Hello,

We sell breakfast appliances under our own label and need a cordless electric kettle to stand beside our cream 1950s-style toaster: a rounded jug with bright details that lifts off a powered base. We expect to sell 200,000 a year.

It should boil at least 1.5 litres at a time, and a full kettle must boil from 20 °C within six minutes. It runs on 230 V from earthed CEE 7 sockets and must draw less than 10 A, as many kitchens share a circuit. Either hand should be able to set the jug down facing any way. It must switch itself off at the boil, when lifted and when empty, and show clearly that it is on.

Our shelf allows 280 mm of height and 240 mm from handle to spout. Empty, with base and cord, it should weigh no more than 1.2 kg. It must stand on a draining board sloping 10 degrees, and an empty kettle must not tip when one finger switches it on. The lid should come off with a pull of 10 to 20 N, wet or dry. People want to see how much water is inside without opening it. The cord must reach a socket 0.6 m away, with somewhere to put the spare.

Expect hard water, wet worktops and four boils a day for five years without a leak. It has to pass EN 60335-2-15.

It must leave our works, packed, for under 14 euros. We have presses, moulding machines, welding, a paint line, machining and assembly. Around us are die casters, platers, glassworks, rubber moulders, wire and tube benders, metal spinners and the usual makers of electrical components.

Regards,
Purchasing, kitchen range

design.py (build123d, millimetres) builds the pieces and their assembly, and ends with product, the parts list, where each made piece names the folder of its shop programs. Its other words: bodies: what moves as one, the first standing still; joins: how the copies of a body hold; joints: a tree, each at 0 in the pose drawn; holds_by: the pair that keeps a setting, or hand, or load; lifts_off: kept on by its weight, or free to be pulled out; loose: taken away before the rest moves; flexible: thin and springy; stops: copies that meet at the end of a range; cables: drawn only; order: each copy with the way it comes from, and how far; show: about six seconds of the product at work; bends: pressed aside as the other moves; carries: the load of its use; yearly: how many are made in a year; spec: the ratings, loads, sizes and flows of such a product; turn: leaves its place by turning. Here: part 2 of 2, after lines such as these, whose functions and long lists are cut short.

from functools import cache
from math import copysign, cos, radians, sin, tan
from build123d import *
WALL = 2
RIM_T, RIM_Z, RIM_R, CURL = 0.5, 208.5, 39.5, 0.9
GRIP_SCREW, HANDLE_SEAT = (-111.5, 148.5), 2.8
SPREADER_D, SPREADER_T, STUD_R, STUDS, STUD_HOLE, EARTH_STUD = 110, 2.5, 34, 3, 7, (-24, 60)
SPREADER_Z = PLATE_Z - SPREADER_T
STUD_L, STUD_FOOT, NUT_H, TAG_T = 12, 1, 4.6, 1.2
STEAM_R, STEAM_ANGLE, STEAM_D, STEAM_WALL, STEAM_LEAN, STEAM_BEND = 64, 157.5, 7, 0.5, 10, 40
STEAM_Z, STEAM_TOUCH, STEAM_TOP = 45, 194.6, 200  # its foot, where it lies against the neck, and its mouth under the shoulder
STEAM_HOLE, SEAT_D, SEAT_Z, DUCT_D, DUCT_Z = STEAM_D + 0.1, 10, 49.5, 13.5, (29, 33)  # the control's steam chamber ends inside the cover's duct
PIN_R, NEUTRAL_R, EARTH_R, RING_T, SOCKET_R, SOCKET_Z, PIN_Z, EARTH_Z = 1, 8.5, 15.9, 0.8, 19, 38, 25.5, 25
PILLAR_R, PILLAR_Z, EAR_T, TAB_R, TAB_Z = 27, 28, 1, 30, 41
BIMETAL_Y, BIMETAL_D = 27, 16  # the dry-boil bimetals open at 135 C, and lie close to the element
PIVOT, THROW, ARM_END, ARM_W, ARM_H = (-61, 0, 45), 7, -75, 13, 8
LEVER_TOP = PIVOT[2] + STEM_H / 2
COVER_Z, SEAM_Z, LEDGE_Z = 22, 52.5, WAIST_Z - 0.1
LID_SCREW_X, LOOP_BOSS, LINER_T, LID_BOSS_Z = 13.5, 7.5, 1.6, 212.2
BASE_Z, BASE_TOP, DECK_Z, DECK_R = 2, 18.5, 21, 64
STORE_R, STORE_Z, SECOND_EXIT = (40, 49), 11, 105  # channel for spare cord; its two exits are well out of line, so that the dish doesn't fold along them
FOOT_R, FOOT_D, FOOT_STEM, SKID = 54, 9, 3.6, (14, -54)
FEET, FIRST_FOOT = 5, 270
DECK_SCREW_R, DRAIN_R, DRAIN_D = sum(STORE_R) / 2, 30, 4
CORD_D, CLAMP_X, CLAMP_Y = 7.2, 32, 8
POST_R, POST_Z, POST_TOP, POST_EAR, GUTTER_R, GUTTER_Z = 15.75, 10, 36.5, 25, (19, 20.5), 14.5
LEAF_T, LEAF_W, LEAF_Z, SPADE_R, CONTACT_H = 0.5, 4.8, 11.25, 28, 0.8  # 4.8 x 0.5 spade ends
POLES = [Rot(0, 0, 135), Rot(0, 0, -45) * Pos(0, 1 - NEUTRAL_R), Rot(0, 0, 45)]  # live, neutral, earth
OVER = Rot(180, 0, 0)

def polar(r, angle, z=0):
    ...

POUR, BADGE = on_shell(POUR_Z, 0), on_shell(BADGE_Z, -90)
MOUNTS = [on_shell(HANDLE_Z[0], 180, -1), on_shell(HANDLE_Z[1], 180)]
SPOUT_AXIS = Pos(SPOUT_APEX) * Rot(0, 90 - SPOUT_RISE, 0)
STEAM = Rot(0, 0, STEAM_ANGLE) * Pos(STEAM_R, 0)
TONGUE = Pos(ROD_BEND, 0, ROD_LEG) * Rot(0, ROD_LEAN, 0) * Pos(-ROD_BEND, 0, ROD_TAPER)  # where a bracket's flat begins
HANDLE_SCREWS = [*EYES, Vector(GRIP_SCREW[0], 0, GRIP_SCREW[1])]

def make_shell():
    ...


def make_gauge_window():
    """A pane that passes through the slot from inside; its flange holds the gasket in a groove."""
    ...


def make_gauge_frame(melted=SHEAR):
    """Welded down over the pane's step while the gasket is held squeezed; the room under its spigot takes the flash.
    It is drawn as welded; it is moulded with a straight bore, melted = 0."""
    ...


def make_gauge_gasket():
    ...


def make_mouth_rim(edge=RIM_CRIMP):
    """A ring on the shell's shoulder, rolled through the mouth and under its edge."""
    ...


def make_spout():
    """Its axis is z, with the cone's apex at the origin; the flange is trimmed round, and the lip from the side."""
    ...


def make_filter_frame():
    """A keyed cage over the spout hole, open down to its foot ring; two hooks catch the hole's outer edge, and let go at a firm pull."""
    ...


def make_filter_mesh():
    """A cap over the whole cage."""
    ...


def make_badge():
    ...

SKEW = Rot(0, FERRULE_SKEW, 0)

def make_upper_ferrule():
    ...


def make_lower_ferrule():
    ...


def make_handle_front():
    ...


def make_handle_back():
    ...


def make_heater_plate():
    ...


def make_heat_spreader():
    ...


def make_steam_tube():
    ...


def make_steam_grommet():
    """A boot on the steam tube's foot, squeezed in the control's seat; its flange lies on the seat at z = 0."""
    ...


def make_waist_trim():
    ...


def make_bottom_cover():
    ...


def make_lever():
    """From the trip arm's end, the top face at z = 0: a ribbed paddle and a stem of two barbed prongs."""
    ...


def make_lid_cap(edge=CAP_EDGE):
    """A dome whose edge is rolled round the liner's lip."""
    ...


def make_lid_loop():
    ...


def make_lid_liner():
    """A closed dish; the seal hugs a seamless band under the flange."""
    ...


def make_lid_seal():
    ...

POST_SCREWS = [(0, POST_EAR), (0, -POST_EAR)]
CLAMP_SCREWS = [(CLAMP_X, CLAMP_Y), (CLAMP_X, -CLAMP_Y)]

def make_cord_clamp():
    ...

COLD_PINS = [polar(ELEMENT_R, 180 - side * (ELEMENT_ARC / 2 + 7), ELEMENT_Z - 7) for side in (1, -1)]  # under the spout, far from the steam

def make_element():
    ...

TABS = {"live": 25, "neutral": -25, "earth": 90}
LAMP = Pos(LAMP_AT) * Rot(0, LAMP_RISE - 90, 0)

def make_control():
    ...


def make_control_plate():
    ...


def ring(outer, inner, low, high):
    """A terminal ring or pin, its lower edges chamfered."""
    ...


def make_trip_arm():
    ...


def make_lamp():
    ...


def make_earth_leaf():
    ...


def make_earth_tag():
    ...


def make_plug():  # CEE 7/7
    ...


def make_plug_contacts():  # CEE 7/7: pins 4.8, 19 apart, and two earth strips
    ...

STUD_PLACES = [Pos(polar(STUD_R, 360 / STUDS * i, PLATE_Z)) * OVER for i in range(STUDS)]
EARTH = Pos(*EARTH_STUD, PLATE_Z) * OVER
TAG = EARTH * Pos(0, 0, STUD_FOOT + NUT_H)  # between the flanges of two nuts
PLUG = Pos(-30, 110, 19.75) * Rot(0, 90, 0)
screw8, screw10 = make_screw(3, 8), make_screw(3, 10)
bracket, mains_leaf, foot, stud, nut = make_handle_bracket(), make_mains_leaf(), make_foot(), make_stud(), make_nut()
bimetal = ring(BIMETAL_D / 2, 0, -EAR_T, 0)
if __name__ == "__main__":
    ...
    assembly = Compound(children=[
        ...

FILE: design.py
        POLES[2] * make_earth_leaf(),  # Earth leaf-1
        Pos(CLAMP_X, 0, POST_Z) * make_cord_clamp(),  # Cord clamp-1
        *[Pos(*p, POST_Z + WALL) * screw8 for p in POST_SCREWS + CLAMP_SCREWS],  # Base screw
        *[Pos(polar(DECK_SCREW_R, angle, STORE_Z)) * OVER * screw8 for angle in (90, 210, 330)],  # Base screw
        *[Pos(polar(FOOT_R, FIRST_FOOT + 360 / FEET * i)) * foot for i in range(FEET)],  # Foot

        PLUG * make_plug(),  # Plug-1
        PLUG * make_plug_contacts(),  # Plug contacts-1
        Pos() * make_shell(),  # Shell-1
        Pos() * make_mouth_rim(),  # Mouth rim-1
        SPOUT_AXIS * make_spout(),  # Spout-1
        POUR * make_filter_frame(),  # Filter frame-1
        POUR * make_filter_mesh(),  # Filter mesh-1
        Pos() * make_gauge_window(),  # Gauge window-1
        Pos() * make_gauge_gasket(),  # Gauge gasket-1
        Pos() * make_gauge_frame(),  # Gauge frame-1
        BADGE * make_badge(),  # Badge-1
        *[mount * bracket for mount in MOUNTS],  # Handle bracket
        MOUNTS[0] * SKEW * make_upper_ferrule(),  # Upper ferrule-1
        MOUNTS[1] * SKEW * make_lower_ferrule(),  # Lower ferrule-1
        Pos() * make_handle_front(),  # Handle front-1
        Pos() * make_handle_back(),  # Handle back-1
        *[Pos(p) * Pos(0, HANDLE_SEAT, 0) * Rot(-90, 0, 0) * screw10 for p in HANDLE_SCREWS],  # Handle screw
        Pos() * make_heater_plate(),  # Heater plate-1
        Pos(0, 0, SPREADER_Z) * make_heat_spreader(),  # Heat spreader-1
        Pos() * make_element(),  # Element-1
        *[place * stud for place in STUD_PLACES + [EARTH]],  # Stud
        *[place * Pos(0, 0, SPREADER_T + EAR_T) * nut for place in STUD_PLACES],  # Nut
        TAG * OVER * nut,  # Nut-4
        TAG * Pos(0, 0, TAG_T) * nut,  # Nut-5
        TAG * make_earth_tag(),  # Earth tag-1
        STEAM * Pos(0, 0, SEAT_Z) * make_steam_grommet(),  # Steam grommet-1
        STEAM * Pos(0, 0, STEAM_Z) * make_steam_tube(),  # Steam tube-1
        Pos() * make_control(),  # Control-1
        Pos() * make_control_plate(),  # Control plate-1
        *[Pos(0, y, SPREADER_Z) * bimetal for y in (BIMETAL_Y, -BIMETAL_Y)],  # Control bimetal
        Pos() * ring(PIN_R, 0, PIN_Z, SOCKET_Z),  # Live pin-1
        Pos() * ring(NEUTRAL_R, NEUTRAL_R - RING_T, PIN_Z, SOCKET_Z),  # Neutral ring-1
        Pos() * ring(EARTH_R + RING_T, EARTH_R, EARTH_Z, SOCKET_Z),  # Earth ring-1
        Pos(-(NEUTRAL_R + EARTH_R) / 2, 0) * ring(1.5, 0, POST_TOP, SOCKET_Z),  # Control feeler-1
        Pos(PIVOT) * make_trip_arm(),  # Trip arm-1
        LAMP * make_lamp(),  # Lamp-1
        Pos() * make_waist_trim(),  # Waist trim-1
        Pos() * make_bottom_cover(),  # Bottom cover-1
        *[Pos(polar(PILLAR_R, angle, PILLAR_Z - WALL)) * OVER * screw10 for angle in (60, 180, 300)],  # Cover screw
        Pos(ARM_END, 0, LEVER_TOP) * make_lever(),  # Lever-1
        Pos() * make_lid_liner(),  # Lid liner-1
        Pos() * make_lid_seal(),  # Lid seal-1
        Pos() * make_lid_cap(),  # Lid cap-1
        Pos() * make_lid_loop(),  # Lid loop-1
        *[Pos(x, 0, LID_BOSS_Z - WALL) * OVER * screw10 for x in (LID_SCREW_X, -LID_SCREW_X)],  # Lid screw
    ])


def made(name, material, finish, **more):
    return {name: {"folder": name.lower().replace(" ", "_"), "material": material, "finish": finish, **more}}


def copies(name, *numbers):
    return [f"{name}-{n}" for n in numbers]


def put(names, way, travel):
    return {"put": names, "from": list(way), "travel": travel}


STEEL, CREAM, BRIGHT = "stainless steel 304", "#e4e3d4 plastic", "chrome"
CONTROL = "kettle control 250 V 13 A with tracking-resistant polyphthalamide body, 4 N steam switch, lift-off release, two dry-boil thermostats, thermal fuse and 360 degree connector"
CONNECTOR = "360 degree kettle base connector 250 V 13 A, the control's approved mate, self-draining, with silver contacts and 4.8 tabs"
CORD = "European mains plug CEE 7/7, 10 A, 0.75 m cord 3 x 1 mm2"
CONTROL_PARTS = ["Control-1", "Control plate-1", *copies("Control bimetal", 1, 2), "Control feeler-1", "Live pin-1", "Neutral ring-1", "Earth ring-1"]
FERRULES, BRACKETS, WELD_STUDS = ["Upper ferrule-1", "Lower ferrule-1"], copies("Handle bracket", 1, 2), copies("Stud", 1, 2, 3, 4)
LID = ["Lid liner-1", "Lid seal-1", "Lid cap-1", "Lid loop-1", *copies("Lid screw", 1, 2)]
JUG = ["Shell-1", "Mouth rim-1", "Spout-1", "Filter frame-1", "Filter mesh-1", "Gauge window-1", "Gauge gasket-1", "Gauge frame-1", "Badge-1", *BRACKETS, *FERRULES,
       "Handle front-1", "Handle back-1", *copies("Handle screw", 1, 2, 3), "Heater plate-1", "Heat spreader-1", "Element-1", *WELD_STUDS,
       *copies("Nut", 1, 2, 3, 4, 5), "Earth tag-1", "Steam grommet-1", "Steam tube-1", *CONTROL_PARTS, "Lamp-1", "Waist trim-1", "Bottom cover-1", *copies("Cover screw", 1, 2, 3)]
ABOVE, BELOW = (0, 0, 1), (0, 0, -1)
NORMALS = [Plane(place).z_dir for place in (*MOUNTS, POUR, BADGE)]


def wire(d, colour, body, *points):
    """A cable through points, each with the way in which it runs there."""
    return {"d": d, "finish": f"{colour} plastic", "through": [[body, list(at), list(way)] for at, way in points]}


def spade(pole):
    return (POLES[pole] * Pos(SPADE_R - 1, 0, LEAF_Z)).position


def tab(pole):
    return polar(TAB_R - 1, TABS[pole], TAB_Z), polar(1, TABS[pole])


def off_bracket(mount):
    """A ferrule's way off its bracket: along the lean, then straight out."""
    return [list(Plane(mount * TONGUE).z_dir * 9), list(Plane(mount * SKEW).z_dir * 30)]


CORD_END = (CLAMP_X - 5, 0, BASE_Z + WALL + 3)
LIFT = 25  # lid and jug come right off; their travel ends where they are free

product = {
    "name": "Cordless electric kettle, 1.7 L",
    "yearly": 200000,
    "pieces": {
        **made("Shell", STEEL, "#d6d0ba paint", inside="stainless steel"),
        **made("Mouth rim", STEEL, "polished stainless steel", set=True),
        **made("Spout", STEEL, "polished stainless steel"),
        **made("Filter frame", "PP", "white plastic"),
        **made("Badge", "PC-ABS", BRIGHT),
        **made("Gauge window", "PP", "clear"),
        **made("Gauge gasket", "silicone", "white rubber"),
        **made("Gauge frame", "PP", "#b8b3a4 plastic"),
        **made("Handle bracket", STEEL, "stainless steel"),
        **made("Upper ferrule", "PC-ABS", BRIGHT),
        **made("Lower ferrule", "PC-ABS", BRIGHT),
        **made("Handle front", "PP", CREAM),
        **made("Handle back", "PP", CREAM),
        **made("Heater plate", STEEL, "stainless steel"),
        **made("Heat spreader", "aluminium 3003 brazing sheet", "aluminium"),
        **made("Steam tube", STEEL, "stainless steel"),
        **made("Steam grommet", "silicone", "white rubber"),
        **made("Waist trim", "PC-ABS", BRIGHT),
        **made("Bottom cover", "PP V0", CREAM),
        **made("Lever", "PC", "clear"),
        **made("Lid cap", STEEL, "polished stainless steel", set=True),
        **made("Lid loop", "melamine", CREAM),
        **made("Lid liner", "PP", CREAM),
        **made("Lid seal", "silicone", "white rubber"),
        **made("Base housing", "PP V0", CREAM),
        **made("Base trim", "PC-ABS", BRIGHT),
        **made("Base deck", "PP V0", CREAM),
        **made("Cord clamp", "PA6-GF30 V0", "black plastic"),
        **made("Foot", "rubber EPDM", "#d0d0c4 rubber"),
        "Filter mesh": {"bought": "woven PP filter mesh 0.2 mm, formed cap 36", "material": "PP", "finish": "white plastic", "grams": 0.3},
        "Connector post": {"bought": CONNECTOR, "material": "PA6-GF30 V0", "finish": "black plastic", "grams": 20},
        **{name: {"bought": CONNECTOR, "material": "phosphor bronze", "finish": "silver", "grams": 1.2, "flexible": True} for name in ("Mains leaf", "Earth leaf")},
        "Element": {"bought": "tubular heating element 230 V 2000 W, aluminium sheath 8, ring 94", "material": "aluminium 3003-H14", "finish": "aluminium", "grams": 36},
        "Control": {"bought": CONTROL, "material": "PPA-GF30 V0", "finish": "black plastic", "grams": 38},
        "Control plate": {"bought": CONTROL, "material": "steel", "finish": "zinc steel", "grams": 14},
        "Control bimetal": {"bought": CONTROL, "material": "steel", "finish": "steel", "grams": 0.5},
        "Control feeler": {"bought": CONTROL, "material": "PA6-GF30 V0", "finish": "black plastic", "grams": 0.1},  # it drops off the post and trips the switch; drawn fixed
        "Live pin": {"bought": CONTROL, "material": "brass", "finish": "silver", "grams": 0.4},
        "Neutral ring": {"bought": CONTROL, "material": "brass", "finish": "silver", "grams": 3},
        "Earth ring": {"bought": CONTROL, "material": "brass", "finish": "brass", "grams": 9},
        "Trip arm": {"bought": CONTROL, "material": "PA6-GF30 V0", "finish": "black plastic", "grams": 2},
        "Lamp": {"bought": "LED lamp 5 mm with resistor, 230 V 0.3 W, amber", "material": "PC", "finish": "#ff9a20 plastic", "grams": 1},

        "Stud": {"bought": "weld stud M4 x 12, ISO 13918 PT, stainless A2", "material": STEEL, "finish": "stainless steel", "grams": 1.2,
                 "threads": [{"male": True, "d": 4, "pitch": 0.7, "from": [0, 0, 2], "to": [0, 0, STUD_L]}]},
        "Nut": {"bought": "serrated flange nut M4, stainless A2", "material": STEEL, "finish": "stainless steel", "grams": 1.5,
                "threads": [{"male": False, "d": 4, "pitch": 0.7, "from": [0, 0, 0], "to": [0, 0, NUT_H]}]},
        "Earth tag": {"bought": "bare ring terminal 1.5 mm2, M4", "material": "copper, tinned", "finish": "tin", "grams": 0.8},
        "Plug": {"bought": CORD, "material": "pvc", "finish": "white plastic", "grams": 94},  # the cord's mass is counted here
        "Plug contacts": {"bought": CORD, "material": "brass, nickel plated", "finish": "nickel", "grams": 7},  # pins and earth strips as one piece
        "Base screw": {"bought": "TAPPING 3x8", "material": STEEL, "finish": "stainless steel"},
        **{name: {"bought": "TAPPING 3x10", "material": STEEL, "finish": "stainless steel"} for name in ("Handle screw", "Cover screw", "Lid screw")},  # the lid's have a cutting flute for the melamine
    },
    "bodies": {"base": ["Base housing-1"], "jug": JUG, "lid": LID, "lever": ["Trip arm-1", "Lever-1"]},

    "joins": [
        *[[name, "Shell-1", "weld"] for name in ["Spout-1", "Heater plate-1", *BRACKETS]],  # laser welds, all round
        ["Steam tube-1", "Heater plate-1", "weld"],  # laser weld, all round
        ["Steam tube-1", "Shell-1", "weld"],  # laser tacks, through the mouth
        ["Mouth rim-1", "Shell-1", "crimp"],
        ["Lid cap-1", "Lid liner-1", "crimp"],
        *[[name, "Heater plate-1", "weld"] for name in WELD_STUDS],  # stud welds, on the bare plate
        *[[name, "Heat spreader-1", "braze"] for name in ("Heater plate-1", "Element-1")],  # one pass at 600 C, on the spreader's cladding, with fluoride flux
        ["Gauge frame-1", "Gauge window-1", "weld"],  # ultrasonic, on the step of the pane
        ["Filter mesh-1", "Filter frame-1", "weld"],  # hot plate
        ["Filter frame-1", "Shell-1", "snap"],
        ["Badge-1", "Shell-1", "glue"],  # silicone adhesive
        ["Steam tube-1", "Steam grommet-1", "press"],
        ["Lamp-1", "Control-1", "press"],
        ["Lever-1", "Trip arm-1", "snap"],
        ["Lid seal-1", "Lid liner-1", "snap"],
        *[[name, "Base housing-1", "snap"] for name in copies("Foot", *range(1, FEET + 1))],
    ],
    "joints": [
        {"name": "jug", "type": "turn-slide", "on": "base", "moves": "jug", "at": [0, 0, DECK_Z], "axis": [0, 0, 1], "range": {"slide": [0, LIFT], "turn": [-180, 180]}, "lifts_off": True, "holds_by": "hand"},  # it turns without end
        {"name": "lid", "type": "slide", "on": "jug", "moves": "lid", "at": [0, 0, RIM_Z], "axis": [0, 0, 1], "range": [0, LIFT], "loose": True},  # the seal's lip holds it, and it goes on at any angle
        {"name": "switch", "type": "hinge", "on": "jug", "moves": "lever", "at": list(PIVOT), "axis": [0, -1, 0], "range": [0, THROW], "holds_by": ["Trip arm-1", "Control-1"]},  # by the control's own over-centre spring
    ],
    "stops": [{"joint": "switch", "at": at, "between": ["Trip arm-1", "Control-1"]} for at in (0, THROW)],
    "bends": [["Mains leaf-1", "Live pin-1"], ["Mains leaf-2", "Neutral ring-1"], ["Earth leaf-1", "Earth ring-1"], ["Lid seal-1", "Mouth rim-1"]],
    "cables": [  # the cord is drawn short, and the cores without their flag receptacles; those in the jug are silicone-insulated
        wire(CORD_D, "white", "base", ((PLUG * Pos(0, 0, 62)).position, (1, 0, 0)), ((72, 70, CORD_D / 2), (0.2, -1, 0)), ((80, 22, CORD_D / 2), (0, -1, 0)), ((58, 0, 6), (-1, 0, 0.1)), (CORD_END, (-1, 0, 0))),
        wire(2.4, "brown", "base", (CORD_END, (-1, 0, 0)), ((23, 9, 5.3), (-0.3, 1, 0)), ((17, 24, 5.3), (-1, 1, 0)), ((0, 32, 5.3), (-1, 0, 0)), (spade(0), (-1, -1, 1))),
        wire(2.4, "blue", "base", (CORD_END, (-1, 0, 0)), ((23, -9, 6), (-0.2, -1, 0)), (spade(1), (-1, -1, 0.5))),
        wire(2.4, "green", "base", (CORD_END, (-1, 0, 0)), ((24, 7, 8), (0, 1, 0)), ((25, 24, 9), (-0.5, 1, 0)), ((14, 32.5, 10), (-1, 0, 0.1)), ((8.5, 27, 11), (0, -1, 0)),
             (spade(2), (1, -0.3, 0))),  # the earth core lies in a loop, so that it is the last to come taut if the cord slips
        wire(2.4, "brown", "jug", tab("live"), (COLD_PINS[0], (1, 0.5, 0))),
        wire(2.4, "blue", "jug", tab("neutral"), (COLD_PINS[1], (1, -0.5, 0))),
        wire(2.4, "green", "jug", tab("earth"), ((2, 48, 37), (0, 1, 0)), ((0, 59, 41), (-0.5, 0.4, 0.7)), ((TAG * Pos(13.5, 0, 1.65)).position, (-1, 0, 0))),
        *[wire(1.2, "white", "jug", ((LAMP * Pos(0, copysign(0.7, y))).position, (1, 0, -1)), ((-58, copysign(4, y), 28), (1, 0, 0)), ((-25, copysign(27, y), 30), polar(1, copysign(45, y))),
               ((15, copysign(35, y), 32), (1, 0, 0)), ((x, y, z), (0, 0, 1))) for x, y, z in COLD_PINS],
    ],
    "order": [
        {"put": ["Base housing-1"]},
        put(copies("Foot", *range(1, FEET + 1)), BELOW, 10),
        put(["Connector post-1", "Mains leaf-1", "Mains leaf-2", "Earth leaf-1"], ABOVE, 20),
        put(["Plug-1", "Plug contacts-1"], ABOVE, 50),  # with its cord; its receptacles have 10 of room to go on
        put(["Cord clamp-1"], ABOVE, 30),
        put(copies("Base screw", 1, 2, 3, 4), ABOVE, 35),
        put(["Base trim-1"], ABOVE, 25),
        put(["Base deck-1"], ABOVE, 30),
        put(copies("Base screw", 5, 6, 7), BELOW, 22),
        {"group": "jug", "steps": [
            {"put": ["Shell-1"]},
            put(["Spout-1"], NORMALS[2], 40),
            *[put([name], way, 40) for name, way in zip(BRACKETS, NORMALS)],
            {"group": "floor", "steps": [
                {"group": "heater", "steps": [{"put": ["Heater plate-1"]}, put(WELD_STUDS, BELOW, 20), put(["Heat spreader-1"], BELOW, 15), put(["Element-1"], BELOW, 15)]},
                {"put": ["@heater"]}, put(["Steam tube-1"], ABOVE, 20)]},
            put(["@floor"], BELOW, 160),
            put(["Mouth rim-1"], ABOVE, 10),  # after the paint
            {"group": "gauge", "steps": [{"put": ["Gauge window-1"]}, put(["Gauge gasket-1"], (0, 1, 0), 40)]},
            {"put": ["@gauge"], "path": [[0, -65, 0], [0, 0, 155]]},
            put(["Gauge frame-1"], (0, 1, 0), 40),
            *[put([name], BELOW, 20) for name in ("Nut-4", "Earth tag-1", "Nut-5")],
            put(["Steam grommet-1"], BELOW, 15),
            {"group": "control", "steps": [{"put": [*CONTROL_PARTS, "Trip arm-1"]}, put(["Lamp-1"], Plane(LAMP).z_dir, 20)]},
            put(["@control"], BELOW, 30),
            put(copies("Nut", 1, 2, 3), BELOW, 40),
            put(["Waist trim-1"], BELOW, 40),
            put(["Lever-1"], (-1, 0, 0), 35),
            put(["Bottom cover-1"], BELOW, 40),
            put(copies("Cover screw", 1, 2, 3), BELOW, 20),
            *[{"put": [name], "path": off_bracket(mount)} for name, mount in zip(FERRULES, MOUNTS)],
            put(["Handle front-1"], (0, -1, 0), 90),
            put(["Handle back-1"], (0, 1, 0), 90),
            put(copies("Handle screw", 1, 2, 3), (0, 1, 0), 25),
            put(["Badge-1"], NORMALS[3], 15),
            {"group": "filter", "steps": [{"put": ["Filter frame-1"]}, put(["Filter mesh-1"], -NORMALS[2], 10)]},
            {"put": ["@filter"], "path": [list(NORMALS[2] * -45), [0, 0, 90]]}]},
        put(["@jug"], ABOVE, 30),
        {"group": "lid", "steps": [
            {"put": ["Lid liner-1"]}, put(["Lid cap-1"], ABOVE, 15), put(["Lid loop-1"], ABOVE, 15), put(copies("Lid screw", 1, 2), BELOW, 30), put(["Lid seal-1"], BELOW, 20)]},
        put(["@lid"], ABOVE, 25),
    ],
    "show": [
        {"move": {"lid": LIFT}, "seconds": 0.7}, {"move": {"lid": 0}, "seconds": 0.7},
        {"move": {"switch": THROW}, "seconds": 0.4}, {"light": True, "seconds": 2}, {"move": {"switch": 0}, "light": False, "seconds": 0.3},
        {"move": {"jug.slide": LIFT}, "seconds": 0.8}, {"move": {"jug.slide": 0}, "seconds": 0.8},
    ],
    "carries": [{"on": ["Heater plate-1"], "newtons": 17}],
    "spec": {
        "size": [215, None, 248], "grams": 1050, "volts": 230, "watts": 2000, "hot": {"Element-1": 180},
        "flows": [{"of": "water", "bar": 0.01, "in": [30, 0, 168], "out": [64, 0, 180]}, {"of": "steam", "bar": 0.01, "in": list(polar(43, STEAM_ANGLE, STEAM_TOP - 2)), "out": list(polar(STEAM_R, STEAM_ANGLE, COVER_Z + 1))}],
        "loads": [{"on": "Handle back-1", "newtons": 26, "way": list(ABOVE)}, {"on": "Handle back-1", "newtons": 26, "way": [0, 1, 0]}, {"joint": "switch", "newtons": 30}],
    },
}
